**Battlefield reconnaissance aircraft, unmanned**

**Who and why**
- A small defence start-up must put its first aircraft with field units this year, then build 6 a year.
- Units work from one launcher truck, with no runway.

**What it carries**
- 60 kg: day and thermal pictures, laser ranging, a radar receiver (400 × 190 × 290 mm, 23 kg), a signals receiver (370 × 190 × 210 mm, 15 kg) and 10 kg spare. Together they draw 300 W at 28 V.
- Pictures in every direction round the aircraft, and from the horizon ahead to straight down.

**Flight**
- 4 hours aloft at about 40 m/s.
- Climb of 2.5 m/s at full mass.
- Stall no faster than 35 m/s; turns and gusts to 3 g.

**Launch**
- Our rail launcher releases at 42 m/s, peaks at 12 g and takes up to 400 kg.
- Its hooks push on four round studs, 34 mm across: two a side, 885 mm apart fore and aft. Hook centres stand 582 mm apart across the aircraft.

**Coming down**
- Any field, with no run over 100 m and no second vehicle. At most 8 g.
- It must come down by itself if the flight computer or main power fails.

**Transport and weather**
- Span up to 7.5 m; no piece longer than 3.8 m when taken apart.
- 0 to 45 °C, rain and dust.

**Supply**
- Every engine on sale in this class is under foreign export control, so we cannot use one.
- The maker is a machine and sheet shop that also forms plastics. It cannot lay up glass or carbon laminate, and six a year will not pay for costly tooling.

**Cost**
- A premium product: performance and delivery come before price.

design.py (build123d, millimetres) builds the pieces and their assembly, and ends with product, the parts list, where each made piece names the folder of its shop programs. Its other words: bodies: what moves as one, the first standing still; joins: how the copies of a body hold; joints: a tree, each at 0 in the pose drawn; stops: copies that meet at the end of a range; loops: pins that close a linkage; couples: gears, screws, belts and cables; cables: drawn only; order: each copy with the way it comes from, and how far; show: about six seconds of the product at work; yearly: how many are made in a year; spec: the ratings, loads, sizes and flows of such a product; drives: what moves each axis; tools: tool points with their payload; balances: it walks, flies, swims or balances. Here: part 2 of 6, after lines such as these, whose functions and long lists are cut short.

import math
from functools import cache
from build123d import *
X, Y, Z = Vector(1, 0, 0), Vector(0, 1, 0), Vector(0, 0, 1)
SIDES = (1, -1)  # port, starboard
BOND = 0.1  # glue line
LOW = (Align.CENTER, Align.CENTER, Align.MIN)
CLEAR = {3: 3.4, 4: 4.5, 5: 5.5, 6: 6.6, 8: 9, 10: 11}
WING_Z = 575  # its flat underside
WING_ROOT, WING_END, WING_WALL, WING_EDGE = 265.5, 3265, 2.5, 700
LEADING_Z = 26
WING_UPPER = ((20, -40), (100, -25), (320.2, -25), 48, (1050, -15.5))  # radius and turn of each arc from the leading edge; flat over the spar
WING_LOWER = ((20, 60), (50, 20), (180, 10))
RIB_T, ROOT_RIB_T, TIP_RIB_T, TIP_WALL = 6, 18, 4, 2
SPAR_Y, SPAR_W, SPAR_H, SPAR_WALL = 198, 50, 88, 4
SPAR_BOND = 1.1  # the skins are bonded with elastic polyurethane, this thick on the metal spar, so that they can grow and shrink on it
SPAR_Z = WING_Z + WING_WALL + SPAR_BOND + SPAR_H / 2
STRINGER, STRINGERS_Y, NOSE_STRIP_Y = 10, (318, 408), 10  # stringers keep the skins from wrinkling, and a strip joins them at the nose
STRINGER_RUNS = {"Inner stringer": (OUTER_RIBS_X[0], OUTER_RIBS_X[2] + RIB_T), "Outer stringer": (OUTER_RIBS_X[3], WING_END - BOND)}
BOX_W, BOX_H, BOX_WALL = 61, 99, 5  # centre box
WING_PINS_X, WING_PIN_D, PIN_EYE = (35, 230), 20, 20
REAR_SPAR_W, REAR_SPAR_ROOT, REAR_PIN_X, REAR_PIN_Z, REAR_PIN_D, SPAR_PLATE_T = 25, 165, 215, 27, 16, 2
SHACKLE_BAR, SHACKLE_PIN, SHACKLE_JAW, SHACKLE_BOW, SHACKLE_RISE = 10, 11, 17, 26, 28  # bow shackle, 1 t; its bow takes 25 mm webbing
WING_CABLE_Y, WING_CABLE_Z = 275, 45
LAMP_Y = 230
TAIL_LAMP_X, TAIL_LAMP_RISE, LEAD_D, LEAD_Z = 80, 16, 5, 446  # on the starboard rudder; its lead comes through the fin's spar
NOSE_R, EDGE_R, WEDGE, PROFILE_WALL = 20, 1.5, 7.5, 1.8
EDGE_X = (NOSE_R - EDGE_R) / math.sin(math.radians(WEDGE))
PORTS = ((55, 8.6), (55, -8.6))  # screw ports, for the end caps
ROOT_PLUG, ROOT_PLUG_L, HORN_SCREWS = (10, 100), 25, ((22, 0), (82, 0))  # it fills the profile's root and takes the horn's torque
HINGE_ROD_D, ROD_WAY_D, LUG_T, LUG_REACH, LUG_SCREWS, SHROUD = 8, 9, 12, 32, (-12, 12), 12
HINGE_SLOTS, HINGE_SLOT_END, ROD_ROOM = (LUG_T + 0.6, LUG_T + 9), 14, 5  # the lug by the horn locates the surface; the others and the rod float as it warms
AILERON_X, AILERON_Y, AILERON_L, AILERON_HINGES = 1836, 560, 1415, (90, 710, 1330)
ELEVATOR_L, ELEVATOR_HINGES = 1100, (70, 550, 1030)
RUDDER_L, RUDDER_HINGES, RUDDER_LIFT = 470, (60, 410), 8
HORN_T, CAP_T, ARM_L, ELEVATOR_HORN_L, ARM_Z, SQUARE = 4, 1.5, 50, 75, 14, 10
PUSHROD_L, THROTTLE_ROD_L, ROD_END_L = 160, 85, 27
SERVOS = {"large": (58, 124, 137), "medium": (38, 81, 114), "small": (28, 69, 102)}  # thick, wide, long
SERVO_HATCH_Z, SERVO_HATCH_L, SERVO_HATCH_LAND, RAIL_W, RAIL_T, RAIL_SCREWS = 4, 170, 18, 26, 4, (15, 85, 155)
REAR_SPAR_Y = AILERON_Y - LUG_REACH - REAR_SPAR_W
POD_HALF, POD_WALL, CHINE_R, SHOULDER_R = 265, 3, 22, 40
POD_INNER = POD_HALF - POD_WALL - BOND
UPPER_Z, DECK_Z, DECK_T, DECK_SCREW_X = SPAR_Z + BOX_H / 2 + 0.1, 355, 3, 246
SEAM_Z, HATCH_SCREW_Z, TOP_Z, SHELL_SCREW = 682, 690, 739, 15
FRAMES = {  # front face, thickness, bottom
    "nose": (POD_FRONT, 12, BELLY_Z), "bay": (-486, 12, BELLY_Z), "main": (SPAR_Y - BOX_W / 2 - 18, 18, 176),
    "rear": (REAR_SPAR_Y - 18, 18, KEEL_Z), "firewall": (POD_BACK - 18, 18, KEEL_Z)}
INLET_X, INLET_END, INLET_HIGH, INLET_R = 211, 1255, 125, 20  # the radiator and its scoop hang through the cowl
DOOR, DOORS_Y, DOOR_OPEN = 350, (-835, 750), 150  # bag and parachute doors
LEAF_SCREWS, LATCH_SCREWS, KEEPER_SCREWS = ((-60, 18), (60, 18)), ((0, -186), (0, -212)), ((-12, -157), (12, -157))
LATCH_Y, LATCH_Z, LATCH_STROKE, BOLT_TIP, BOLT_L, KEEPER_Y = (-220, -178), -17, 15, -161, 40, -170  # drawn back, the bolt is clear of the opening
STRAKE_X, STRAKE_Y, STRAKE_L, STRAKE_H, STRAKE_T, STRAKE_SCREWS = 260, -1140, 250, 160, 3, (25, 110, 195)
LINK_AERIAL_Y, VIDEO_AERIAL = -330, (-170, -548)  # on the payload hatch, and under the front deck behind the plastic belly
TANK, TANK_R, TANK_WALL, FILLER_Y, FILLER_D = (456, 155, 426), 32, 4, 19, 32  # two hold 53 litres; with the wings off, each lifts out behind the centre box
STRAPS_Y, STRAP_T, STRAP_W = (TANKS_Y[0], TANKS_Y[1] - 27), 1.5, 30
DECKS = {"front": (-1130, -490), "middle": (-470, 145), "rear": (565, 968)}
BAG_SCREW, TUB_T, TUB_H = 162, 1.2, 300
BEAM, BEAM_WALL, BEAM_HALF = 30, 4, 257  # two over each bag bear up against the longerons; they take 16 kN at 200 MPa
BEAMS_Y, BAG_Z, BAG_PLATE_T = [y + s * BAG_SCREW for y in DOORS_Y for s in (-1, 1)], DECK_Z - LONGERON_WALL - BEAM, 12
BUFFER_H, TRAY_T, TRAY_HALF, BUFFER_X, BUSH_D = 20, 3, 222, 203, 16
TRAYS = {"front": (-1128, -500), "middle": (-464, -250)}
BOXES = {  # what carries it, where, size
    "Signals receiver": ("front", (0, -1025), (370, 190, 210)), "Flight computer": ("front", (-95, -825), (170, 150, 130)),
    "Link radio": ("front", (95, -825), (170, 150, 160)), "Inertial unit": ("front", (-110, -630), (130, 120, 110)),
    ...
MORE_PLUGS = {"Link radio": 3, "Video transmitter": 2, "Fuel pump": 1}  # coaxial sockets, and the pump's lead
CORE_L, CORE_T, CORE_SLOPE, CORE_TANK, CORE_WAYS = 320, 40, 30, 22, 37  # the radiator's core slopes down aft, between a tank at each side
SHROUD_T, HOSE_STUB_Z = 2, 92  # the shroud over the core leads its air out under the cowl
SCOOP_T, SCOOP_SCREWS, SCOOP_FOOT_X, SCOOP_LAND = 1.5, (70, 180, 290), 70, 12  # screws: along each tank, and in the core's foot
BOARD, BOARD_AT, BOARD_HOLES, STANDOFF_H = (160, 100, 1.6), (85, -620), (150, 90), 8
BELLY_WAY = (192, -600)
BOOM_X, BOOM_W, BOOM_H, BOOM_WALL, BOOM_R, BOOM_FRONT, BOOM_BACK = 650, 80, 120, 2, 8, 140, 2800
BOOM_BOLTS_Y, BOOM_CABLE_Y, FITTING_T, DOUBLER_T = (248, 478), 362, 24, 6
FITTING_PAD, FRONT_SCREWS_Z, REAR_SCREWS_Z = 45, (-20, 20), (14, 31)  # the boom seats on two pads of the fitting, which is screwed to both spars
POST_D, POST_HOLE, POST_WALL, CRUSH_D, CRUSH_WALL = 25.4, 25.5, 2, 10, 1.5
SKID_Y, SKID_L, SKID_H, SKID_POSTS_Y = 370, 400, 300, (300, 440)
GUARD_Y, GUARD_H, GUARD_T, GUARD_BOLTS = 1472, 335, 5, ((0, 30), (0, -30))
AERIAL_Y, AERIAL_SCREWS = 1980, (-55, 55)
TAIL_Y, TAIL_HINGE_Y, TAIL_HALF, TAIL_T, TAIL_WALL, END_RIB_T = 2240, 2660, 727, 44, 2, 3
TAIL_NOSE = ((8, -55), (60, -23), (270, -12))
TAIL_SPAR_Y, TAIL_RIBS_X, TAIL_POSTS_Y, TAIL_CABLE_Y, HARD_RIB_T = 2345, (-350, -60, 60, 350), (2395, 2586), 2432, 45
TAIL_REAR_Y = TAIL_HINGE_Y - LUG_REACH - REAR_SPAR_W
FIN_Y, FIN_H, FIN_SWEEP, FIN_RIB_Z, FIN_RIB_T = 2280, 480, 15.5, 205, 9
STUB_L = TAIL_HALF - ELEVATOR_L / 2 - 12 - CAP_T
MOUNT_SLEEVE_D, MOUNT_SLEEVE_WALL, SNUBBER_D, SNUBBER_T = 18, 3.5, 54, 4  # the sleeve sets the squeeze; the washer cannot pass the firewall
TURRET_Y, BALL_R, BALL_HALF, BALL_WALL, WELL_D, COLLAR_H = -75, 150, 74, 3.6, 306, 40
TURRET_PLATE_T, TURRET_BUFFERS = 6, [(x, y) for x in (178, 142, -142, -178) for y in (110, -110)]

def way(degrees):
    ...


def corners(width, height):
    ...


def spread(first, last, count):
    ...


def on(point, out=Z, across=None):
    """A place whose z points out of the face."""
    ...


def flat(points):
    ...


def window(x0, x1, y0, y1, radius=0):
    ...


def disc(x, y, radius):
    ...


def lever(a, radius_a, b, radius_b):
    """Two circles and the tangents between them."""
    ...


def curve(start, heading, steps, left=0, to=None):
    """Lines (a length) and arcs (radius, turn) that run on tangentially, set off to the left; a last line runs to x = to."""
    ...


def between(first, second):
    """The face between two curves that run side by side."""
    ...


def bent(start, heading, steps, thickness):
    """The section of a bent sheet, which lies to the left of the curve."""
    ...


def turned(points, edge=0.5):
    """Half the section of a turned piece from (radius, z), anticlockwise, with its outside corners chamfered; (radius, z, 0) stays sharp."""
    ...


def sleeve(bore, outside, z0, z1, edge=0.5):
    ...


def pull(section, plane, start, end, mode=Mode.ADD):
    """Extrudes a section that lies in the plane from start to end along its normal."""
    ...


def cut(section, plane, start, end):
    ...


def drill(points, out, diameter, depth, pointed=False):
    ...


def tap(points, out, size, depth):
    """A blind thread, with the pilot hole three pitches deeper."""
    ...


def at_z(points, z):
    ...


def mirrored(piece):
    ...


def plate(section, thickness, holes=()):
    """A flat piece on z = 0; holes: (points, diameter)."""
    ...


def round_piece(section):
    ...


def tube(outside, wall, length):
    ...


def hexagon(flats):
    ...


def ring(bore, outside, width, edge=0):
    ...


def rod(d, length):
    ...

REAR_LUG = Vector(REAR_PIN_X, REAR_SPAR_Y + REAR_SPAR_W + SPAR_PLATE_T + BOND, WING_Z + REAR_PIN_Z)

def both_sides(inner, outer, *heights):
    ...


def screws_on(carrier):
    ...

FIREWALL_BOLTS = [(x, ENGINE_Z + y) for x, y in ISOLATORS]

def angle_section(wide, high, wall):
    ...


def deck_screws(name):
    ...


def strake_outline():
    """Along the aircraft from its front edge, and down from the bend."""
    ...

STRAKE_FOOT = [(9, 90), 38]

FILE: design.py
@cache
def make_port_strake():
    with BuildPart() as part:
        pull(bent((0, -9), 90, STRAKE_FOOT, STRAKE_T), Plane.XZ, -STRAKE_L, 0)
        pull(strake_outline(), Plane((0, 0, -9), Y, X), -STRAKE_T, 0)
        drill([(-32, y, 0) for y in STRAKE_SCREWS], Z, CLEAR[5], STRAKE_T)
    return part.part


def make_starboard_strake():
    return mirrored(make_port_strake())


# ---------------------------------------------------------------- wing: sections in (y, z) from the flat underside

def wing_curves(inset, back):
    return curve((0, LEADING_Z), 90, WING_UPPER, -inset, back), curve((0, LEADING_Z), -90, WING_LOWER, inset, back)


def wing_section(inset, front, back):
    return (between(*wing_curves(inset, 650 if inset else WING_EDGE)) & window(front, back, -5, 120)).face()


def skin_section(which):
    """The upper or the lower skin, with room for glue at the nose."""
    skin = between(wing_curves(0, AILERON_Y - SHROUD)[which], wing_curves(WING_WALL, AILERON_Y - SHROUD)[which])
    return skin - window(-1, 5, LEADING_Z - BOND, LEADING_Z + BOND)


def make_upper_wing_skin():
    with BuildPart() as part:
        pull(skin_section(0), Plane.YZ, BOND, WING_END - WING_ROOT - BOND)
    return part.part


def servo_reach(size, skin, wall, horn):
    """How far a servo's shaft lies ahead of the hinge, and how far toward its hatch."""
    toward = skin - wall - SERVOS[size][0] / 2
    return math.sqrt(PUSHROD_L ** 2 - (horn - ARM_L - toward) ** 2), toward


def servo_opening(size, gap=0):
    """The hatch, with x along the servo's shaft from the horn's face and y across it."""
    half = SERVOS[size][1] / 2 + SERVO_HATCH_LAND + gap
    return window(SERVO_HATCH_Z - gap, SERVO_HATCH_Z + SERVO_HATCH_L + gap, -half, half, 6 + gap)


def servo_cutouts(size, reach, start=-1):
    """The hatch's opening and the notch for the horn; the hinge lies reach away along y."""
    return Sketch([servo_opening(size, 0.5), window(start, HORN_T + 1, reach - LUG_REACH, reach, 2)])


AILERON_SERVO, ELEVATOR_SERVO, RUDDER_SERVO = (servo_reach("large", NOSE_R, WING_WALL, ARM_L), servo_reach("medium", TAIL_T / 2, TAIL_WALL, ELEVATOR_HORN_L),
                                               servo_reach("medium", TAIL_T / 2, TAIL_WALL, ARM_L))


FITTING_Y = (SPAR_Y + SPAR_W / 2 + BOND, REAR_SPAR_Y - BOND)
PAD_RAMP = 10


def pad_openings():
    """The boom fitting's pads pass through the skin, so that the bolts clamp metal only."""
    x, reach = (BOOM_X - FITTING_T / 2 - 1, BOOM_X + FITTING_T / 2 + 1), FITTING_PAD + PAD_RAMP + 1
    return Sketch([window(*x, FITTING_Y[0] - 1, FITTING_Y[0] + reach, 2), window(*x, FITTING_Y[1] - reach, FITTING_Y[1] + 1, 2)])


@cache
def make_port_lower_wing_skin():
    with BuildPart() as part:
        pull(skin_section(1), Plane.YZ, WING_ROOT + BOND, WING_END - BOND)
        cut(servo_cutouts("large", AILERON_SERVO[0]), Plane((AILERON_X, AILERON_Y - AILERON_SERVO[0], 0)), -1, 5)
        cut(pad_openings(), Plane.XY, -1, 5)
        drill([(BOOM_X, BOOM_CABLE_Y, 0)], -Z, BUSH_D, 5)
    return part.part


def make_starboard_lower_wing_skin():
    return mirrored(make_port_lower_wing_skin())


def box_tube(width, height, wall, radius=0):
    return window(-width / 2, width / 2, -height / 2, height / 2, radius) - window(wall - width / 2, width / 2 - wall, wall - height / 2, height / 2 - wall, max(radius - wall, 0))


def make_main_spar():
    with BuildPart() as part:
        pull(box_tube(SPAR_W, SPAR_H, SPAR_WALL), Plane.YZ, 2, WING_END)
        drill([(x, SPAR_W / 2, 0) for x in WING_PINS_X], Y, WING_PIN_D, SPAR_W)
        drill([(BOOM_X, SPAR_W / 2, z) for z in FRONT_SCREWS_Z], Y, CLEAR[6], SPAR_WALL)
        drill([(BOOM_X, -SPAR_W / 2, z) for z in FRONT_SCREWS_Z], -Y, 12, SPAR_WALL)  # the boom fitting's screws go in through these
    return part.part


def make_spar_bond():
    return plate(window(WING_ROOT + 5, WING_END - 5, 3 - SPAR_W / 2, SPAR_W / 2 - 3), SPAR_BOND - BOND)


def make_centre_box():
    with BuildPart() as part:
        pull(box_tube(BOX_W, BOX_H, BOX_WALL), Plane.YZ, -POD_INNER, POD_INNER)
        drill([(s * x, BOX_W / 2, 0) for s in SIDES for x in WING_PINS_X], Y, WING_PIN_D, BOX_W)
    return part.part


WING_PIN_L, REAR_PIN_L = FRAMES["main"][1] + BOX_W, REAR_LUG.Y - FRAMES["rear"][0]


def eye_pin(diameter, length):
    """Its eye stands fore and aft, in the plane of the bridle's pull, and takes a shackle."""
    r, top = diameter / 2 - 0.02, PIN_EYE + 14
    with BuildPart() as part:
        revolve(turned([(0, -length - 20), (6, -length - 20), (6, 1 - length), (r, 1 - length), (r, 0), (16, 0), (16, top), (0, top)], 0.5), Axis.Z)
        cut(Sketch(both_sides(7, 20, -20, 20)), Plane.XY, 5, top)
        drill([(7, 0, PIN_EYE)], X, SHACKLE_PIN + 0.5, 14)
    return part.part


def make_wing_pin():
    return eye_pin(WING_PIN_D, WING_PIN_L)


def make_parachute_lug():
    """Also pins the rear spar to its frame."""
    return eye_pin(REAR_PIN_D, REAR_PIN_L)


def make_shackle_bow():
    """The pin lies along x, the bow toward z."""
    leg, bow = (SHACKLE_JAW + SHACKLE_BAR) / 2, (SHACKLE_BOW + SHACKLE_BAR) / 2
    neck = SHACKLE_RISE - math.sqrt(bow ** 2 - leg ** 2)
    with BuildPart() as part:
        path = Edge.make_three_point_arc((leg, 0, neck), (0, 0, SHACKLE_RISE + bow), (-leg, 0, neck))
        sweep(Plane(path @ 0, z_dir=path % 0) * disc(0, 0, SHACKLE_BAR / 2), path)
        for s in SIDES:
            pull(lever((0, 0), 11.5, (0, neck), 6), Plane.YZ, *sorted((s * SHACKLE_JAW / 2, s * (leg + SHACKLE_BAR / 2))))
        drill([(leg + SHACKLE_BAR / 2, 0, 0)], X, SHACKLE_PIN + 0.5, SHACKLE_BAR)
        drill([(-leg - SHACKLE_BAR / 2, 0, 0)], -X, SHACKLE_PIN, SHACKLE_BAR)
    return part.part


SHACKLE_W = SHACKLE_JAW + 2 * SHACKLE_BAR


def make_shackle_pin():
    with BuildPart() as part:
        revolve(turned([(0, -SHACKLE_W), (SHACKLE_PIN / 2, -SHACKLE_W), (SHACKLE_PIN / 2, 0), (8, 0), (8, 3), (0, 3)], 0), Axis.Z)
        pull(disc(0, 9, 8) - disc(0, 10, 2.5), Plane.XZ, -2.5, 2.5)
    return part.part


def straight_edged(front, back, inset):
    """The aerofoil between two stations behind its last arc, as a bevelled strip."""
    top = wing_curves(inset, WING_EDGE)[0][-1]
    height = lambda y: (top @ 0).Y + (y - (top @ 0).X) * (top % 0).Y / (top % 0).X
    return [(front, inset), (back, inset), (back, height(back)), (front, height(front))]


REAR_SPAR = straight_edged(REAR_SPAR_Y, REAR_SPAR_Y + REAR_SPAR_W, WING_WALL + BOND)
FILLER = straight_edged(REAR_SPAR_Y + REAR_SPAR_W + 0.1, AILERON_Y - SHROUD + 0.3, WING_WALL + BOND)
TRAILING_EDGE = straight_edged(AILERON_Y - SHROUD + 0.4, WING_EDGE, 0)
TRAILING_L = AILERON_X - 5 - WING_ROOT


@cache
def make_port_rear_spar():
    with BuildPart() as part:
        pull(flat(REAR_SPAR), Plane.YZ, REAR_SPAR_ROOT, WING_END)
        drill([(REAR_PIN_X, REAR_SPAR_Y, REAR_PIN_Z)], -Y, REAR_PIN_D, REAR_SPAR_W)
        drill([(BOOM_X, REAR_SPAR_Y, z) for z in REAR_SCREWS_Z], -Y, CLEAR[5], REAR_SPAR_W)
        drill([(AILERON_X + HORN_T + x, REAR_SPAR_Y, NOSE_R + z) for x in AILERON_HINGES for z in LUG_SCREWS], -Y, CLEAR[5], REAR_SPAR_W)
    return part.part


def make_starboard_rear_spar():
    return mirrored(make_port_rear_spar())


def make_rear_spar_plate():
    """Spreads the rear pin's load over the spar."""
    return plate(window(-40, 40, -20, 18, 4), SPAR_PLATE_T, [([(0, 0)], REAR_PIN_D + 0.2)])


def strip(points, length):
    with BuildPart() as part:
        pull(flat(points), Plane.YZ, 0, length)
    return part.part


def make_trailing_edge_filler():
    """Drilled for the heads of the boom fitting's screws in either wing."""
    with BuildPart() as part:
        add(strip(FILLER, TRAILING_L))
        drill([(x, FILLER[0][0], z) for x in (BOOM_X - WING_ROOT, TRAILING_L + WING_ROOT - BOOM_X) for z in REAR_SCREWS_Z], -Y, 12, REAR_SPAR_W)
    return part.part


def make_trailing_edge():
    return strip(TRAILING_EDGE, TRAILING_L)


def make_leading_edge_strip():
    with BuildPart() as part:
        pull(wing_section(WING_WALL + BOND, 0, NOSE_STRIP_Y), Plane.YZ, BOND, WING_END - WING_ROOT - BOND)
    return part.part


def make_nose_rib():
    return plate(wing_section(WING_WALL + BOND, NOSE_STRIP_Y + BOND, SPAR_Y - SPAR_W / 2 - 0.1), RIB_T, [([(122, 45)], 58), ([(58, 36)], 36)])


def stringer_seats():
    """In (y, z), on the lower and then the upper skin: the middle of each stringer's bonded face, and its lean."""
    arc = wing_curves(WING_WALL + BOND, WING_EDGE)[0][-2]
    leans = [math.degrees(math.acos((y - arc.arc_center.X) / arc.radius)) for y in STRINGERS_Y]
    return [(Vector(y, WING_WALL + BOND), 0) for y in STRINGERS_Y] + [(arc.arc_center + way(a) * arc.radius, a + 90) for a in leans]


def stringer(name):
    start, end = STRINGER_RUNS[name]
    with BuildPart() as part:
        pull(window(-STRINGER / 2, STRINGER / 2, 0, STRINGER), Plane.YZ, 0, end - start)
    return part.part


def make_inner_stringer():
    return stringer("Inner stringer")


def make_outer_stringer():
    return stringer("Outer stringer")


def rib_bay():
    return wing_section(WING_WALL + BOND, SPAR_Y + SPAR_W / 2 + 0.1, REAR_SPAR_Y - 0.1)


def make_wing_rib():
    notches = [Pos(seat) * Rot(0, 0, lean) * window(-STRINGER / 2 - BOND, STRINGER / 2 + BOND, -2, STRINGER + BOND) for seat, lean in stringer_seats()]
    return plate(rib_bay() - notches, RIB_T, [([(WING_CABLE_Y, WING_CABLE_Z)], 62), ([(360, 42)], 54), ([(440, 35)], 40)])


def make_root_rib():
    return plate(rib_bay(), ROOT_RIB_T, [([(WING_CABLE_Y, WING_CABLE_Z)], 40)])


def make_boom_fitting():
    """A stout rib that takes the boom's two bolts."""
    top, middle = WING_WALL + 2 * BOND, FITTING_T / 2
    pads = [flat([(y, 0), (y + s * FITTING_PAD, 0), (y + s * (FITTING_PAD + PAD_RAMP), top), (y, top)][::s]) for y, s in zip(FITTING_Y, SIDES)]
    with BuildPart() as part:
        pull(rib_bay(), Plane.XY, 0, FITTING_T)
        pull(Sketch(pads), Plane.XY, 0, FITTING_T)
        cut(window(266, 385, 18, 66, 16), Plane.XY, 0, FITTING_T)
        cut(window(400, 460, 16, 50, 14), Plane.XY, 0, FITTING_T)
        tap([(y, 0, middle) for y in BOOM_BOLTS_Y], -Y, 8, 20)
        tap([(FITTING_Y[0], SPAR_Z - WING_Z + z, middle) for z in FRONT_SCREWS_Z], -X, 6, 14)
        tap([(FITTING_Y[1], z, middle) for z in REAR_SCREWS_Z], X, 5, 16)
        drill([(BOOM_CABLE_Y, 0, middle)], -Y, 16, 20)
    return part.part


def make_tip_rib():
    return plate(wing_section(0, -5, WING_EDGE + 5), TIP_RIB_T, [([(WING_CABLE_Y, WING_CABLE_Z)], 40), ([(AILERON_Y, NOSE_R)], ROD_WAY_D)])


def tip_body(inset, last=0.965):
    """The aerofoil turned about its middle line."""
    upper, lower = (Wire(edges) for edges in wing_curves(0, WING_EDGE))
    sections = []
    for f in (0.0005, 0.003, 0.007, 0.013, 0.022, 0.036, 0.055, 0.08, 0.115, 0.16, 0.22, 0.3, 0.4, 0.5, 0.6, 0.7, 0.8, 0.89, last):
        a, b = (Plane.YZ.from_local_coords(wire @ f + (wire % f).rotate(Axis.Z, turn) * inset) for wire, turn in ((upper, -90), (lower, 90)))
        sections.append(Wire([Edge.make_three_point_arc(a, (a + b) / 2 + X * ((a - b).length / 2), b), Edge.make_line(b, a)]))
    return Solid.make_loft(sections)


TIP_END, LAMP_Z = 668, 48


@cache
def make_port_wing_tip():
    with BuildPart() as part:
        add(tip_body(0))
        add(tip_body(TIP_WALL), mode=Mode.SUBTRACT)
        pull(window(-5, TIP_END, -5, 120), Plane.YZ, BOND, 80, Mode.INTERSECT)
        drill([(60, LAMP_Y, LAMP_Z)], X, 12.2, 20)
        drill([(30, AILERON_Y, NOSE_R)], X, ROD_WAY_D, 30)  # the hinge rod comes out this way
    return part.part


def make_starboard_wing_tip():
    return mirrored(make_port_wing_tip())


def make_navigation_lamp():
    with BuildPart() as part:
        with Locations((0, 0, -6)):
            Cylinder(6, 7, align=LOW)
        loft([Plane.XY.offset(z) * Face(Wire.make_ellipse(60 * f, 15 * f)) for z, f in ((0.8, 1), (9, 0.9), (17, 0.62), (21, 0.2))])
    return part.part


def make_tail_lamp():
    """A teardrop on a foot; its lens looks along +x, and its lead leaves by the stud under the foot."""
    body = [Edge.make_line((-12, 0), (112, 0)), Edge.make_three_point_arc((112, 0), (107.6, 10.6), (97, 15)), Edge.make_three_point_arc((97, 15), (42, 12), (-12, 3)), Edge.make_line((-12, 3), (-12, 0))]
    with BuildPart() as part:
        revolve(Pos(0, 0, TAIL_LAMP_RISE) * Face(Wire(body)), Axis((0, 0, TAIL_LAMP_RISE), X))
        pull(lever((0, 0), 3.5, (50, 0), 2.5), Plane.XY, 0, TAIL_LAMP_RISE)
        pull(disc(0, 0, LEAD_D / 2 - 0.1), Plane.XY, -6, 0)
    return part.part


# ---------------------------------------------------------------- control surfaces: z along the hinge, x aft

def control_outline():
    return lever((0, 0), NOSE_R, (EDGE_X, 0), EDGE_R)


def control_void(gap=0):
    inner = NOSE_R - PROFILE_WALL
    return lever((0, 0), inner - gap, ((inner - 1.6) / way(WEDGE).Y, 0), 1.6 - gap)


def control_profile():
    """One void, with an open channel for the hinge rod and two open screw ports."""
    void = control_void() - disc(0, 0, 6.2) - window(-NOSE_R, 0, -1.2, 1.2)
    void += disc(0, 0, HINGE_ROD_D / 2 + 0.05) + window(0, 8, -1.6, 1.6)
    for x, y in PORTS:
        void = void - disc(x, y, 3.7) + disc(x, y, 1.65) + window(x - 0.8, x + 0.8, *sorted((y, 0)))
    return (control_outline() - void).face()


def hinge_slots(hinges):
    """From and to, along the hinge."""
    return [(z - HINGE_SLOTS[k > 0] / 2, z + HINGE_SLOTS[k > 0] / 2) for k, z in enumerate(hinges)]


def control_surface(length, hinges):
    with BuildPart() as part:
        pull(control_profile(), Plane.XY, 0, length)
        for start, end in hinge_slots(hinges):
            cut(window(-30, HINGE_SLOT_END, -30, 30), Plane.XY, start, end)
    return part.part


def make_root_plug():
    ports = [lever((x, y), 4.6, (x, 3 * y), 4.6) for x, y in PORTS]
    with BuildPart() as part:
        pull((control_void(2 * BOND) & window(*ROOT_PLUG, -NOSE_R, NOSE_R)) - ports, Plane.XY, 0, ROOT_PLUG_L)
        tap(at_z(HORN_SCREWS, 0), -Z, 5, 14)
    return part.part


def make_aileron():
    return control_surface(AILERON_L, AILERON_HINGES)


def make_elevator():
    return control_surface(ELEVATOR_L, ELEVATOR_HINGES)


def make_rudder():
    return control_surface(RUDDER_L, RUDDER_HINGES)


def make_tailplane_stub():
    return plate(control_profile(), STUB_L)


def hinge_rod(length):
    """It is screwed to the end cap, which draws it out."""
    with BuildPart() as part:
        add(rod(HINGE_ROD_D, length - ROD_ROOM))
        tap([(0, 0, 0)], Z, 4, 9)
    return part.part


def make_aileron_hinge_rod():
    return hinge_rod(AILERON_L)


def make_elevator_hinge_rod():
    return hinge_rod(ELEVATOR_L)


def make_rudder_hinge_rod():
    return hinge_rod(RUDDER_L)


def horn(length):
    return plate(control_outline() + lever((0, 0), NOSE_R - 2, (0, length), 8), HORN_T, [(HORN_SCREWS, CLEAR[5]), ([(0, length)], 5.1)])


def make_horn():
    return horn(ARM_L)


def make_elevator_horn():
    return horn(ELEVATOR_HORN_L)


def make_end_cap():
    return plate(control_outline(), CAP_T, [((*PORTS, (0, 0)), CLEAR[4]), ([(TAIL_LAMP_X, 0)], LEAD_D)])  # the last vents the profile, or takes the lamp


def make_hinge_lug():
    with BuildPart() as part:
        pull(flat([(-LUG_REACH, -16.5), (-12, -16.5), (0, -9), (0, 9), (-12, 16.5), (-LUG_REACH, 16.5)]) + disc(0, 0, 10), Plane.XY, -LUG_T / 2, LUG_T / 2)
        drill([(0, 0, LUG_T / 2)], Z, 10, LUG_T)
        tap([(-LUG_REACH, y, 0) for y in LUG_SCREWS], -X, 5, 12)
    return part.part


def servo_screws(size):
    """Across and along the case."""
    _, wide, long = SERVOS[size]
    return [(s * (wide / 2 - 10), z) for s in SIDES for z in (24, long - 12)]


THROTTLE_SERVO_SCREWS = ((24, 0), (-24, 0))


@cache
def servo_case(size):
    """z runs from the arm's face into the case; its mounting face looks toward +y."""
    thick, wide, long = SERVOS[size]
    with BuildPart() as part:
        pull(window(-wide / 2, wide / 2, -thick / 2, thick / 2, 5), Plane.XY, 9, long)
        drill([(0, 0, 9)], -Z, 16.1, 10)
        if size == "small":
            drill(at_z(THROTTLE_SERVO_SCREWS, long), Z, 5, 10)
        else:
            drill([(x, thick / 2, z) for x, z in servo_screws(size)], Y, 5, 9)
        with Locations(on((wide / 2, 0, long - 20), X) if size == "small" else on((0, 0, long))):
            Cylinder(7, 12, align=LOW)  # plug
    return part.part


@cache
def make_servo_output():
    with BuildPart() as part:
        pull(window(-SQUARE / 2, SQUARE / 2, -SQUARE / 2, SQUARE / 2), Plane.XY, 0.1, HORN_T)
        pull(disc(0, 0, 8), Plane.XY, HORN_T, 18.95)
        drill([(0, 0, 0)], -Z, 5, 12)
    return part.part


def make_servo_arm():
    half = SQUARE / 2 + 0.04
    return plate(lever((0, 0), 11, (0, ARM_L), 7) - window(-half, half, -half, half), HORN_T, [([(0, ARM_L)], 5.1)])


def hatch_rail_screws(size):
    return [(SERVO_HATCH_Z + z, s * (SERVOS[size][1] / 2 + SERVO_HATCH_LAND - 7)) for s in SIDES for z in RAIL_SCREWS]


def servo_hatch(size, thickness):
    slot = window(ARM_Z - 1.5, ARM_Z + HORN_T + 1.5, -38, 38, 2)
    return plate(servo_opening(size) - slot, thickness, [(hatch_rail_screws(size), CLEAR[4]), ([(ARM_Z + z, x) for x, z in servo_screws(size)], CLEAR[5])])


def make_wing_servo_hatch():
    return servo_hatch("large", WING_WALL)


def make_tail_servo_hatch():
    return servo_hatch("medium", TAIL_WALL)


def make_hatch_rail():
    return plate(window(0, SERVO_HATCH_L, -7, RAIL_W - 7, 2), RAIL_T, [([(z, 0) for z in RAIL_SCREWS], 4)])


@cache
def make_rod_end_body():
    with BuildPart() as part:
        Cylinder(8, 6, rotation=(90, 0, 0))
        pull(disc(0, 0, 4.5), Plane.XY, -ROD_END_L, -6.8)
        pull(hexagon(9), Plane.XY, -ROD_END_L, 4 - ROD_END_L)
        drill([(0, 0, -ROD_END_L)], -Z, 5, 11)
        Sphere(5.59, mode=Mode.SUBTRACT)
    return part.part


@cache
def make_rod_end_ball():
    with BuildPart() as part:
        Sphere(5.555)
        Box(12, 8, 12, mode=Mode.INTERSECT)
        drill([(0, 4, 0)], Y, 5, 8)
    return part.part


# ---------------------------------------------------------------- booms and skids: x and z from the boom's axis

BOOM_CROSS_BOLTS = [(y, -25) for y in SKID_POSTS_Y + TAIL_POSTS_Y]


def make_boom():
    top = BOOM_H / 2
    with BuildPart() as part:
        pull(box_tube(BOOM_W, BOOM_H, BOOM_WALL, BOOM_R), Plane.XZ, -BOOM_BACK, -BOOM_FRONT)
        drill([(0, y, top) for y in SKID_POSTS_Y + TAIL_POSTS_Y], Z, POST_HOLE, BOOM_H)
        drill([(0, y, top) for y in BOOM_BOLTS_Y], Z, CLEAR[8], BOOM_WALL)
        drill([(0, y, -top) for y in BOOM_BOLTS_Y], -Z, 18, BOOM_WALL)  # for the key
        drill([(0, y, top) for y in (BOOM_CABLE_Y, TAIL_CABLE_Y)], Z, BUSH_D, BOOM_WALL)
        drill([(BOOM_W / 2, y, z) for y, z in BOOM_CROSS_BOLTS + [(GUARD_Y + y, z) for y, z in GUARD_BOLTS]], X, CRUSH_D + 0.1, BOOM_W)
        drill([(0, AERIAL_Y + y, -top) for y in AERIAL_SCREWS], -Z, 6, BOOM_WALL)
        drill([(0, AERIAL_Y, -top)], -Z, 12, BOOM_WALL)
    return part.part


def make_crush_tube():
    """Keeps a bolt from drawing the boom's walls together."""
    return tube(CRUSH_D, CRUSH_WALL, BOOM_W)


def make_cable_bush():
    return ring(14, BUSH_D - 0.1, 8)


def make_boom_doubler():
    return plate(window(-32, 32, BOOM_BOLTS_Y[0] - 30, BOOM_BOLTS_Y[1] + 30, 6), DOUBLER_T,
                 [([(0, y) for y in BOOM_BOLTS_Y], CLEAR[8]), ([(0, y) for y in SKID_POSTS_Y], POST_HOLE + 1.5), ([(0, BOOM_CABLE_Y)], 18)])


def boom_fairing(rows):
    """Stands on its spigot. Rows: distance from the boom's end, half width, bottom, top, corner radius."""
    half, top = (size / 2 - BOOM_WALL - 0.25 for size in (BOOM_W, BOOM_H))
    with BuildPart() as part:
        loft([Plane.XY.offset(d) * window(-w, w, low, high, r) for d, w, low, high, r in rows])
        pull(window(-half, half, -top, top, BOOM_R - BOOM_WALL), Plane.XY, -20, 0)
        loft([Plane.XY.offset(d) * window(-w, w, low, high, 4) for d, w, low, high in ((-20, half - 2.4, 2.4 - top, top - 2.4), (20, half - 2.4, 4 - top, top - 4), (85, 5, 10, 20))], ruled=True, mode=Mode.SUBTRACT)
    return part.part


def make_boom_nose():
    return boom_fairing(((0, 40, -60, 59.7, 8), (45, 39, -59, 59.5, 10), (85, 33, -50, 59.5, 14), (112, 23, -25, 61, 16), (128, 13, 20, 65, 11), (133, 6, 52, 68, 5)))


def make_boom_tail():
    return boom_fairing(((0, 40, -60, 60, 8), (45, 39, -60, 57, 12), (80, 32, -52, 48, 20), (102, 21, -38, 35, 18), (112, 8, -14, 14, 7)))


SKID_SECTION = (0, -SKID_L / 2), 0, [(TAIL_T / 2, 90), SKID_L - TAIL_T, (TAIL_T / 2, 90)], TAIL_WALL


def make_skid_shell():
    """x out from the skid's middle plane, z up from its middle."""
    with BuildPart() as part:
        pull(bent(*SKID_SECTION), Plane.XY, -SKID_H / 2, SKID_H / 2)
    return part.part


def skid_plate(holes):
    r = TAIL_T / 2 - TAIL_WALL - BOND
    return plate(lever((0, TAIL_T / 2 - SKID_L / 2), r, (0, SKID_L / 2 - TAIL_T / 2), r), FIN_RIB_T, holes)


def make_skid_rib():
    return skid_plate([([(0, y - SKID_Y) for y in SKID_POSTS_Y], POST_HOLE)])


def make_skid_sole():
    return skid_plate([([(0, 0)], 6)])  # drain


SKID_POST_L, FIN_POST_L = BOOM_H + 220, BOOM_H + TAIL_T + FIN_RIB_Z + FIN_RIB_T + 5


def post(length, bolt):
    with BuildPart() as part:
        revolve(sleeve(POST_D - 2 * POST_WALL, POST_D, 0, length, 0), Axis.Z)
        drill([(POST_D / 2, 0, bolt)], X, CRUSH_D + 0.1, POST_D)
    return part.part


def make_skid_post():
    return post(SKID_POST_L, SKID_POST_L - BOOM_H / 2 + 0.5 + BOOM_CROSS_BOLTS[0][1])


def make_fin_post():
    return post(FIN_POST_L, BOOM_H / 2 + BOOM_CROSS_BOLTS[0][1])


def make_tube_plug():
    """Its ribs as they lie in the post."""
    bore = POST_D - 2 * POST_WALL
    with BuildPart() as part:
        revolve(turned([(bore / 2 - 2.8, -13), (bore / 2 - 1.2, -13), (bore / 2 - 1.2, 0), (POST_D / 2, 0), (POST_D / 2, 2.5), (0, 2.5), (0, 0, 0), (bore / 2 - 2.8, 0)], 0.5), Axis.Z)
        for z in (-3, -6, -9, -12):
            revolve(sleeve(bore - 3, bore + 0.1, z, z + 0.9, 0), Axis.Z)
    return part.part


def make_propeller_guard():
    """Along the boom and up from its axis; it keeps the parachute's lines off the blades."""
    top = BOOM_H / 2 + GUARD_H
    with BuildSketch() as sketch:
        with BuildLine():
            Polyline((-40, 70), (-40, -58), (40, -58), (40, 70))
            SagittaArc((40, 70), (-100, top), -26)
            SagittaArc((-100, top), (-138, top - 16), -14)
            SagittaArc((-138, top - 16), (-40, 70), 18)
        make_face()
    return plate(sketch.face(), GUARD_T, [(GUARD_BOLTS, CLEAR[6])])

def make_blade_aerial():
    with BuildPart() as part:
        pull(window(-18, 18, -68, 68, 16), Plane.XY, 0, 4)
        loft([Plane((0, y, z), Y) * Face(Wire.make_ellipse(a, b)) for y, z, a, b in ((0, 4, 44, 11), (8, 215, 40, 8), (10, 228, 26, 4))], ruled=True)
        pull(disc(0, 0, 5), Plane.XY, -14, 0)  # plug
        drill([(0, y, 4) for y in AERIAL_SCREWS], Z, CLEAR[4], 4)
        drill([(0, y, 0) for y in AERIAL_SCREWS], -Z, 9.4, 1)
    return part.part


# ---------------------------------------------------------------- tailplane and fins: sections in (y, thickness)

ELEVATOR_HATCH = Plane((ELEVATOR_L / 2 + HORN_T, TAIL_HINGE_Y - ELEVATOR_SERVO[0], 0), -X, -Z)
RUDDER_HATCH = Plane((0, TAIL_HINGE_Y - RUDDER_SERVO[0], RUDDER_LIFT), Z, -X)


def tail_curve(leading, inset, back):
    return curve((leading, 0), 90, TAIL_NOSE, -inset, back)


def tail_section(leading, inset, back):
    upper = tail_curve(leading, inset, back)
    return between(upper, curve((leading, 0), -90, [(r, -turn) for r, turn in TAIL_NOSE], inset, back))


def tail_skin_section(leading, back):
    return between(tail_curve(leading, 0, back), tail_curve(leading, TAIL_WALL, back)) - window(leading - 1, leading + 5, -1, BOND)


def tailplane_skin(servo):
    with BuildPart() as part:
        pull(tail_skin_section(TAIL_Y, TAIL_HINGE_Y - SHROUD), Plane.YZ, BOND - TAIL_HALF, TAIL_HALF - BOND)
        drill([(s * BOOM_X, y, TAIL_T) for s in SIDES for y in TAIL_POSTS_Y], Z, POST_HOLE + 1, TAIL_T)
        drill([(s * BOOM_X, TAIL_CABLE_Y, TAIL_T) for s in SIDES], Z, 16, TAIL_T)
        if servo:
            cut(servo_cutouts("medium", ELEVATOR_SERVO[0]), ELEVATOR_HATCH, -TAIL_T, 0)
    return part.part


def make_upper_tailplane_skin():
    return tailplane_skin(True)


def make_lower_tailplane_skin():
    return tailplane_skin(False)


def tail_rib(leading=TAIL_Y):
    return tail_section(leading, TAIL_WALL + BOND, TAIL_REAR_Y - 0.1)


def make_tailplane_rib():
    return plate(tail_rib() - window(2400, 2570, -11, 11, 10), RIB_T, [([(TAIL_SPAR_Y, 0)], POST_HOLE)])


def make_tailplane_hard_rib():
    with BuildPart() as part:
        pull(tail_rib() - window(TAIL_CABLE_Y - 12, 2555, -10, 10, 9), Plane.XY, 0, HARD_RIB_T)
        drill([(TAIL_SPAR_Y, 0, HARD_RIB_T)], Z, POST_HOLE, HARD_RIB_T)
        drill([(y, TAIL_T / 2, HARD_RIB_T / 2) for y in TAIL_POSTS_Y], Y, POST_HOLE, TAIL_T)
        drill([(TAIL_CABLE_Y, TAIL_T / 2, HARD_RIB_T / 2)], Y, 16, TAIL_T)
    return part.part


def make_tailplane_spar():
    return tube(POST_D, POST_WALL, 2 * TAIL_HALF)


TAIL_SPAR_HALF = TAIL_T / 2 - TAIL_WALL - BOND


def tail_rear_spar(start, end, hinges):
    with BuildPart() as part:
        pull(window(0, REAR_SPAR_W, -TAIL_SPAR_HALF, TAIL_SPAR_HALF), Plane.YZ, start, end)
        drill([(x, 0, z) for x in hinges for z in LUG_SCREWS], -Y, CLEAR[5], REAR_SPAR_W)
    return part.part


def make_tailplane_rear_spar():
    return tail_rear_spar(-TAIL_HALF, TAIL_HALF, [x - ELEVATOR_L / 2 for x in ELEVATOR_HINGES])


def make_fin_spar():
    with BuildPart() as part:
        add(tail_rear_spar(0, FIN_H, [RUDDER_LIFT + HORN_T + z for z in RUDDER_HINGES]))
        drill([(LEAD_Z, 0, 0)], -Y, LEAD_D, REAR_SPAR_W)
    return part.part


def make_tailplane_end_rib():
    face = tail_section(TAIL_Y, 0, TAIL_HINGE_Y - SHROUD) + window(TAIL_HINGE_Y - SHROUD - 1, TAIL_HINGE_Y, -NOSE_R, NOSE_R) + Pos(TAIL_HINGE_Y, 0) * control_outline()
    return plate(face, END_RIB_T, [([(TAIL_HINGE_Y + x, y) for x, y in PORTS], CLEAR[4]), ([(TAIL_HINGE_Y, 0)], ROD_WAY_D)])


def fin_leading(z):
    return FIN_Y + z * math.tan(math.radians(FIN_SWEEP))


def fin_skin(servo):
    """The half on the port side of a fin."""
    with BuildPart() as part:
        section = Plane((0, 0, 0), Y, -Z) * tail_skin_section(FIN_Y, TAIL_HINGE_Y)
        extrude(section, amount=FIN_H / way(FIN_SWEEP).X, dir=(0, way(FIN_SWEEP).Y, way(FIN_SWEEP).X))
        pull(window(-TAIL_T, TAIL_T, 0, TAIL_HINGE_Y - SHROUD), Plane.XY, BOND, FIN_H - BOND, Mode.INTERSECT)
        if servo:
            cut(servo_cutouts("medium", RUDDER_SERVO[0], -20), RUDDER_HATCH, -TAIL_T, 0)
    return part.part


def make_port_fin_skin():
    return fin_skin(True)


def make_starboard_fin_skin():
    return mirrored(fin_skin(False))


def fin_rib(z):
    return plate(tail_rib(fin_leading(z + FIN_RIB_T)), FIN_RIB_T, [([(y, 0) for y in TAIL_POSTS_Y], POST_HOLE), ([(TAIL_CABLE_Y, 0)], 16)])


def make_fin_root_rib():
    return fin_rib(0)


def make_fin_rib():
    return fin_rib(FIN_RIB_Z)


def make_fin_cap():
    return plate(tail_section(fin_leading(FIN_H), 0, TAIL_HINGE_Y - NOSE_R - 3), TIP_RIB_T)


def make_hinge_backing_plate():
    return plate(window(-16.5, 16.5, -12, 12, 3), 2, [([(x, 0) for x in LUG_SCREWS], CLEAR[5])])


# ---------------------------------------------------------------- doors: z out of the skin, hinged at +y

DOOR_SCREWS = [(x, DOOR / 2 - y) for x, y in LEAF_SCREWS]
KNUCKLE_Z = 5


def make_door():
    return plate(window(1 - DOOR / 2, DOOR / 2 - 1, 1 - DOOR / 2, DOOR / 2 - 1, 11), POD_WALL, [(DOOR_SCREWS + list(KEEPER_SCREWS), CLEAR[4])])


def hinge_leaf(side, knuckles):
    with BuildPart() as part:
        pull(window(*sorted((side * 5.6, side * 28)), 0, 4), Plane.YZ, -80, 80)
        for start, end in knuckles:
            pull(disc(0, KNUCKLE_Z, 4.8) + window(*sorted((side * 2, side * 8)), 0, 4), Plane.YZ, start, end)
        drill([(x, side * y, 4) for x, y in LEAF_SCREWS], Z, 4, 4)
    return part.part


def make_fixed_hinge_leaf():
    with BuildPart() as part:
        add(hinge_leaf(1, ((-80, -40.1), (40.1, 80))))
        pull(disc(0, KNUCKLE_Z, 2), Plane.YZ, -41, 41)  # its pin
        near, far = (Vector(0, KNUCKLE_Z) + Vector(reach, 1).rotate(Axis.Z, 180 - DOOR_OPEN) for reach in (7, 20))
        for s in SIDES:
            pull(flat([near, (near.X + 1, 3), (far.X + 4, 3), far]), Plane.YZ, *sorted((s * 42, s * 52)))  # stop
    return part.part


def make_door_hinge_leaf():
    with BuildPart() as part:
        add(hinge_leaf(-1, ((-40, 40),)))
        drill([(45, 0, KNUCKLE_Z)], X, 4.08, 90)
    return part.part


def make_latch_solenoid():
    with BuildPart() as part:
        pull(window(-15, 15, LATCH_Z - 14, -POD_WALL, 2), Plane.XZ, -LATCH_Y[1], -LATCH_Y[0])
        drill([(0, LATCH_Y[1], LATCH_Z)], Y, 8.1, LATCH_Y[1] - BOLT_TIP + BOLT_L + LATCH_STROKE)
        drill(at_z(LATCH_SCREWS, -POD_WALL), Z, 4, 7)
    return part.part


def make_latch_bolt():
    return ring(0, 8, BOLT_L, 1)


def make_latch_keeper():
    with BuildPart() as part:
        pull(angle_section(25, 40, 4), Plane.YZ, -20, 20)
        drill([(x, y - KEEPER_Y, 4) for x, y in KEEPER_SCREWS], Z, 4, 4)
        drill([(0, 4, -LATCH_Z - POD_WALL - 0.5)], Y, 9, 4)
    return part.part


# ---------------------------------------------------------------- tank, decks, recovery packs and boxes

NECK_H = 18


def tank_body(inset=0):
    with BuildPart() as part:
        Box(*(size - 2 * inset for size in TANK))
        fillet(part.edges(), TANK_R - inset)
        with Locations((0, FILLER_Y, TANK[2] / 2 - 10)):
            Cone(26 - inset, 24 - inset, 10 + NECK_H - inset, align=LOW)
        if inset:
            fillet(part.edges(Select.LAST).filter_by(GeomType.CIRCLE).sort_by(Axis.Z)[0], inset)
    return part.part


def make_fuel_tank():
    with BuildPart() as part:
        add(tank_body())
        add(tank_body(TANK_WALL), mode=Mode.SUBTRACT)
        drill([(0, FILLER_Y, TANK[2] / 2 + NECK_H)], Z, FILLER_D, 10)
    return part.part


VENT_STUB = 12


def make_filler_cap():
    """Expands in the neck; with the outlet, its pick-up tube and the vent."""
    depth, r = TANK[2] + NECK_H - 14, FILLER_D / 2 + 0.3
    with BuildPart() as part:
        revolve(turned([(2.5, -depth), (4, -depth), (4, -12), (r, -12), (r, 0), (22, 0), (22, 14), (4, 14), (4, 30), (2.5, 30)], 0), Axis.Z)
        pull(disc(0, VENT_STUB, 3), Plane.XY, 14, 30)
        drill([(0, VENT_STUB, 30)], Z, 4, 42)
    return part.part


def make_tank_pad():
    return plate(window(-22, 22, -130, 130, 6), 4)


STRAP_END = 259


def strap_section():
    half, r = TANK[0] / 2, 2 * STRAP_T
    foot, wall = STRAP_END - half - r, TANK[2] / 2 - TANK_R - r
    return (-STRAP_END, 0), 0, [foot, (r, 90), wall, (TANK_R, -90), 2 * (half - TANK_R), (TANK_R, -90), wall, (r, 90), foot], STRAP_T


def make_tank_strap():
    with BuildPart() as part:
        pull(bent(*strap_section()), Plane.XZ, -STRAP_W / 2, STRAP_W / 2)
        drill([(s * DECK_SCREW_X, 0, STRAP_T) for s in SIDES], Z, CLEAR[4], STRAP_T)
    return part.part


def bag_screws(y):
    return [(a, y + b) for a, b in corners(2 * BAG_SCREW, 2 * BAG_SCREW)]


def tray_buffers(name):
    return [(s * BUFFER_X, y) for s in SIDES for y in spread(TRAYS[name][0] + 22, TRAYS[name][1] - 22, 4 if name == "front" else 2)]


TURRET_MOUNTS = [(x, TURRET_Y + y) for x, y in TURRET_BUFFERS]


def deck(name, openings, holes):
    face = window(-STRAP_END, STRAP_END, *DECKS[name], 8)
    for opening in openings:
        face -= opening
    return plate(face, DECK_T, [([(s * DECK_SCREW_X, y) for s in SIDES for y in deck_screws(name)], CLEAR[4]), *holes])


def beam_screws(y):
    return [(s * DECK_SCREW_X, y + b) for s in SIDES for b in (-BAG_SCREW, BAG_SCREW)]


def make_bag_beam():
    """The bag is screwed to it from below, through its own door."""
    with BuildPart() as part:
        pull(box_tube(BEAM, BEAM, BEAM_WALL), Plane.YZ, -BEAM_HALF, BEAM_HALF)
        drill([(s * DECK_SCREW_X, 0, BEAM / 2) for s in SIDES], Z, 5, BEAM_WALL)
        drill([(s * BAG_SCREW, 0, -BEAM / 2) for s in SIDES], -Z, 5, BEAM_WALL)
    return part.part


def make_front_deck():
    y = DOORS_Y[0]
    return deck("front", [window(-135, 135, a, b, 25) for a, b in ((y - 135, y - 15), (y + 15, y + 135), (-1110, y - 190), (y + 190, -520))],
                [(beam_screws(y), CLEAR[5]), (tray_buffers("front"), CLEAR[8]), ([BELLY_WAY], BUSH_D), ([VIDEO_AERIAL], 12.5)])


def make_middle_deck():
    return deck("middle", [disc(0, TURRET_Y, 160), window(-160, 160, -445, -270, 25)], [(tray_buffers("middle") + TURRET_MOUNTS, CLEAR[8])])


def make_rear_deck():
    y = DOORS_Y[1]
    notches = [disc(x, DECKS["rear"][1], SNUBBER_D / 2 + 6) for x, z in FIREWALL_BOLTS if z > DECK_Z]  # it is lowered past the upper engine mounts
    return deck("rear", [*notches, *(window(-135, 135, a, b, 25) for a, b in ((y - 135, y - 15), (y + 15, y + 135)))], [(beam_screws(y), CLEAR[5]), (bag_screws(y), 5)])


BOARD_SCREWS = [(BOARD_AT[0] + x, BOARD_AT[1] + y) for x, y in corners(*BOARD_HOLES)]
TRAY_LIP = 14
TRAY_SECTION = (-TRAY_HALF, 6 + TRAY_LIP), -90, [TRAY_LIP, (6, 90), 2 * TRAY_HALF - 12, (6, 90), TRAY_LIP], TRAY_T


def tray(name):
    front, back = TRAYS[name]
    with BuildPart() as part:
        pull(bent(*TRAY_SECTION), Plane.XZ, -back, -front)
        drill(at_z(tray_buffers(name), TRAY_T), Z, CLEAR[8], TRAY_T)
        drill(at_z(screws_on(name), TRAY_T), Z, CLEAR[5], TRAY_T)
        for carrier, (x, y), (length, width, _) in BOXES.values():
            if carrier == name:
                cut(window(x - length / 2 + 22, x + length / 2 - 22, y - width / 2 + 22, y + width / 2 - 22, 12), Plane.XY, 0, TRAY_T)
        if name == "front":
            drill(at_z(BOARD_SCREWS, TRAY_T), Z, 3, TRAY_T)
            drill(at_z([BELLY_WAY, VIDEO_AERIAL], TRAY_T), Z, BUSH_D, TRAY_T)
    return part.part


def make_front_tray():
    return tray("front")


def make_middle_tray():
    return tray("middle")


def tub_section():
    r = 3 * TUB_T
    return (-DOOR / 2 - TUB_T, TUB_H), -90, [TUB_H - r, (r, 90), DOOR + 2 * TUB_T - 2 * r, (r, 90), TUB_H - r], TUB_T


def make_parachute_tub_half():
    """Two of these cross to make the tub."""
    with BuildPart() as part:
        pull(bent(*tub_section()), Plane.XZ, 3 - DOOR / 2, DOOR / 2 - 3)
        drill(at_z(bag_screws(0), TUB_T), Z, CLEAR[5], TUB_T)
    return part.part


PACK_Z, PACK_H = DECK_Z + DECK_T + 2 * TUB_T, 335


def make_parachute():
    with BuildPart() as part:
        pull(window(-173, 173, -173, 173, 62), Plane.XY, 0, PACK_H)
        fillet(part.faces().filter_by(Axis.Z).edges(), 12)
        pull(disc(0, 0, 75), Plane.XY, PACK_H, TOP_Z - POD_WALL - PACK_Z)  # the pilot chute's spring throws the door open
    return part.part


def landing_bag(depth):
    """Packed, under its backing plate and inflator."""
    with BuildPart() as part:
        pull(window(-171, 171, -171, 171, 10), Plane.XY, -BAG_PLATE_T, 0)
        pull(window(-162, 162, -162, 162, 30), Plane.XY, -depth, -BAG_PLATE_T)
        fillet(part.faces().sort_by(Axis.Z)[0].edges(), 20)
        drill(at_z(bag_screws(0), 0), Z, CLEAR[5], BAG_PLATE_T)
    return part.part


def make_front_landing_bag():
    return landing_bag(80)


def make_rear_landing_bag():
    return landing_bag(185)


def box_plugs(name):
    """Where each of a box's plugs stands, and the way it points: two for power and data, or for hoses, then the others."""
    carrier, _, (length, width, height) = BOXES[name]
    if name == "Radiator":
        return [(Vector(s * (length / 2 - 10), width / 2, HOSE_STUB_Z), Y) for s in SIDES]
    more = range(MORE_PLUGS.get(name, 0))
    if carrier in ("nose", "shelf"):
        return [(Vector(s * length / 2, 0, height - 20), X * s) for s in SIDES] + [(Vector(-length / 2, 0, height - 50 - 30 * k), -X) for k in more]
    return [(Vector(s * length / 4, 0, height), Z) for s in SIDES] + [(Vector(40 * k - 20 * more[-1], width / 2 - 20, height), Z) for k in more]


@cache
def equipment(name):
    length, width, height = BOXES[name][2]
    with BuildPart() as part:
        pull(window(-length / 2, length / 2, -width / 2, width / 2, 6), Plane.XY, 0, height)
        chamfer(part.faces().sort_by(Axis.Z)[-1].edges(), 2)
        drill(at_z(corners(length - 20, width - 20), 0), -Z, 5, 12)
        with Locations(*(on(*plug) for plug in box_plugs(name))):
            Cylinder(9, 14, align=LOW)
    return part.part


def core_point(along, through):
    """In the radiator's frame, (up, aft): so far along the core from the firewall, and through it from its underside."""
    down, across = way(90 + CORE_SLOPE), way(CORE_SLOPE)
    return Vector(BOXES["Radiator"][2][1] / 2 - CORE_T * across.X, 0) + down * along + across * through


CORE_FOOT = Vector(core_point(CORE_L, 0).X, core_point(CORE_L, CORE_T).Y)
FOOT_SCREWS = [Vector(s * SCOOP_FOOT_X, CORE_FOOT.X, CORE_FOOT.Y - 10) for s in SIDES]


def scoop_screws(s):
    return [Vector(s * BOXES["Radiator"][2][0] / 2, p.X, p.Y) for p in (core_point(along, CORE_T / 2) for along in SCOOP_SCREWS)]


SCOOP_FASTENINGS = [*((scoop_screws(s), X * s) for s in SIDES), (FOOT_SCREWS, -Y)]


def make_radiator():
    """Ram air passes up through the core from the scoop, and leaves aft under the shroud."""
    length, width, shroud = BOXES["Radiator"][2]
    half, top = length / 2, width / 2
    head, heel = core_point(0, CORE_T), core_point(0, 0)
    with BuildPart() as part:
        pull(flat([heel, (top, 0), head, core_point(CORE_L, CORE_T), CORE_FOOT, core_point(CORE_L, 0)]), Plane.YZ, -half, half)
        pull(window(-half, half, CORE_FOOT.X, width, 4), Plane.XY, -1, CORE_L, Mode.INTERSECT)  # clear of the scoop's bends
        face = Plane(Plane.YZ.from_local_coords(heel), X, Plane.YZ.from_local_coords(-way(CORE_SLOPE)))
        cut(Sketch([window(x - 3.5, x + 3.5, 6, CORE_L - 3) for x in spread(CORE_TANK + 4 - half, half - CORE_TANK - 4, CORE_WAYS)]), face, -CORE_T - 1, 1)
        pull(window(-half, half, 0, shroud, INLET_R), Plane.XZ, -top, SHROUD_T - top)
        for s in SIDES:
            pull(flat([head, (top, shroud - INLET_R), core_point(CORE_L / 2, CORE_T - 1)]), Plane.YZ, *sorted((s * half, s * (half - SHROUD_T))))
            pull(flat([(-top, 0), heel, core_point(CORE_T, 1)]), Plane.YZ, *sorted((s * half, s * (half - CORE_TANK))))
        for point, _ in box_plugs("Radiator"):
            pull(disc(point.X, point.Z, 9), Plane.XZ, -top - 14, top)
        for points, out in SCOOP_FASTENINGS:
            drill(points, out, 5, 12)
        drill(at_z(corners(length - 20, width - 20), 0), -Z, 5, 12)
    return part.part


SCOOP_TOP = core_point(SCOOP_SCREWS[0], CORE_T / 2).X + 2 * SCOOP_LAND


def scoop_section():
    length, r = BOXES["Radiator"][2][0], 3 * SCOOP_T
    side = SCOOP_TOP - CORE_FOOT.X + SCOOP_T - r
    return (-length / 2 - SCOOP_T, SCOOP_TOP), -90, [side, (r, 90), length + 2 * (SCOOP_T - r), (r, 90), side], SCOOP_T


def make_radiator_scoop():
    """In the radiator's frame; its mouth looks forward under the keel, and its sides fall with the core."""
    edge = CORE_T / 2 + SCOOP_LAND
    with BuildPart() as part:
        pull(bent(*scoop_section()), Plane.XY, 1, CORE_FOOT.Y)
        cut(flat([core_point(along, through) for along, through in ((0, edge), (2 * CORE_L, edge), (2 * CORE_L, CORE_L), (0, CORE_L))]), Plane.YZ, -POD_HALF, POD_HALF)
        fillet([e for e in part.edges().filter_by(Axis.X) if e.center().Y > CORE_FOOT.X + SCOOP_LAND], 8)
        for points, out in SCOOP_FASTENINGS:
            drill([p + out * SCOOP_T for p in points], out, CLEAR[5], SCOOP_T)
    return part.part


def make_power_board():
    return plate(window(-BOARD[0] / 2, BOARD[0] / 2, -BOARD[1] / 2, BOARD[1] / 2), BOARD[2], [(corners(*BOARD_HOLES), 3.2)])


def make_board_standoff():
    with BuildPart() as part:
        pull(hexagon(5.5), Plane.XY, 0, STANDOFF_H)
        pull(disc(0, 0, 1.5), Plane.XY, -6, 0)
        drill([(0, 0, STANDOFF_H)], Z, 3, 6)
    return part.part


def make_pitot_mast():
    with BuildPart() as part:
        revolve(turned([(0, -16), (6, -16), (6, 0), (24, 0), (24, 3), (13, 10), (11, 312), (0, 316)], 0), Axis.Z)
        pull(disc(0, 268, 9), Plane.XZ, -35, 70)
    return part.part


def make_satellite_aerial():
    return round_piece(turned([(0, -16), (6, -16), (6, 0), (40, 0), (40, 6), (30, 15), (0, 19)], 0))


def make_microwave_aerial():
    return round_piece(turned([(0, -16), (6, -16), (6, 0), (16, 0), (16, 6), (11, 12), (11, 84), (7, 90), (0, 90)], 0))


def make_temperature_probe():
    with BuildPart() as part:
        revolve(turned([(0, -14), (4, -14), (4, 0), (16, 0), (16, 5), (0, 5)], 0), Axis.Z)
        with Locations(on((0, 0, 2.5), (0, -0.5, 0.87))):
            Cylinder(4, 92, align=LOW)
    return part.part
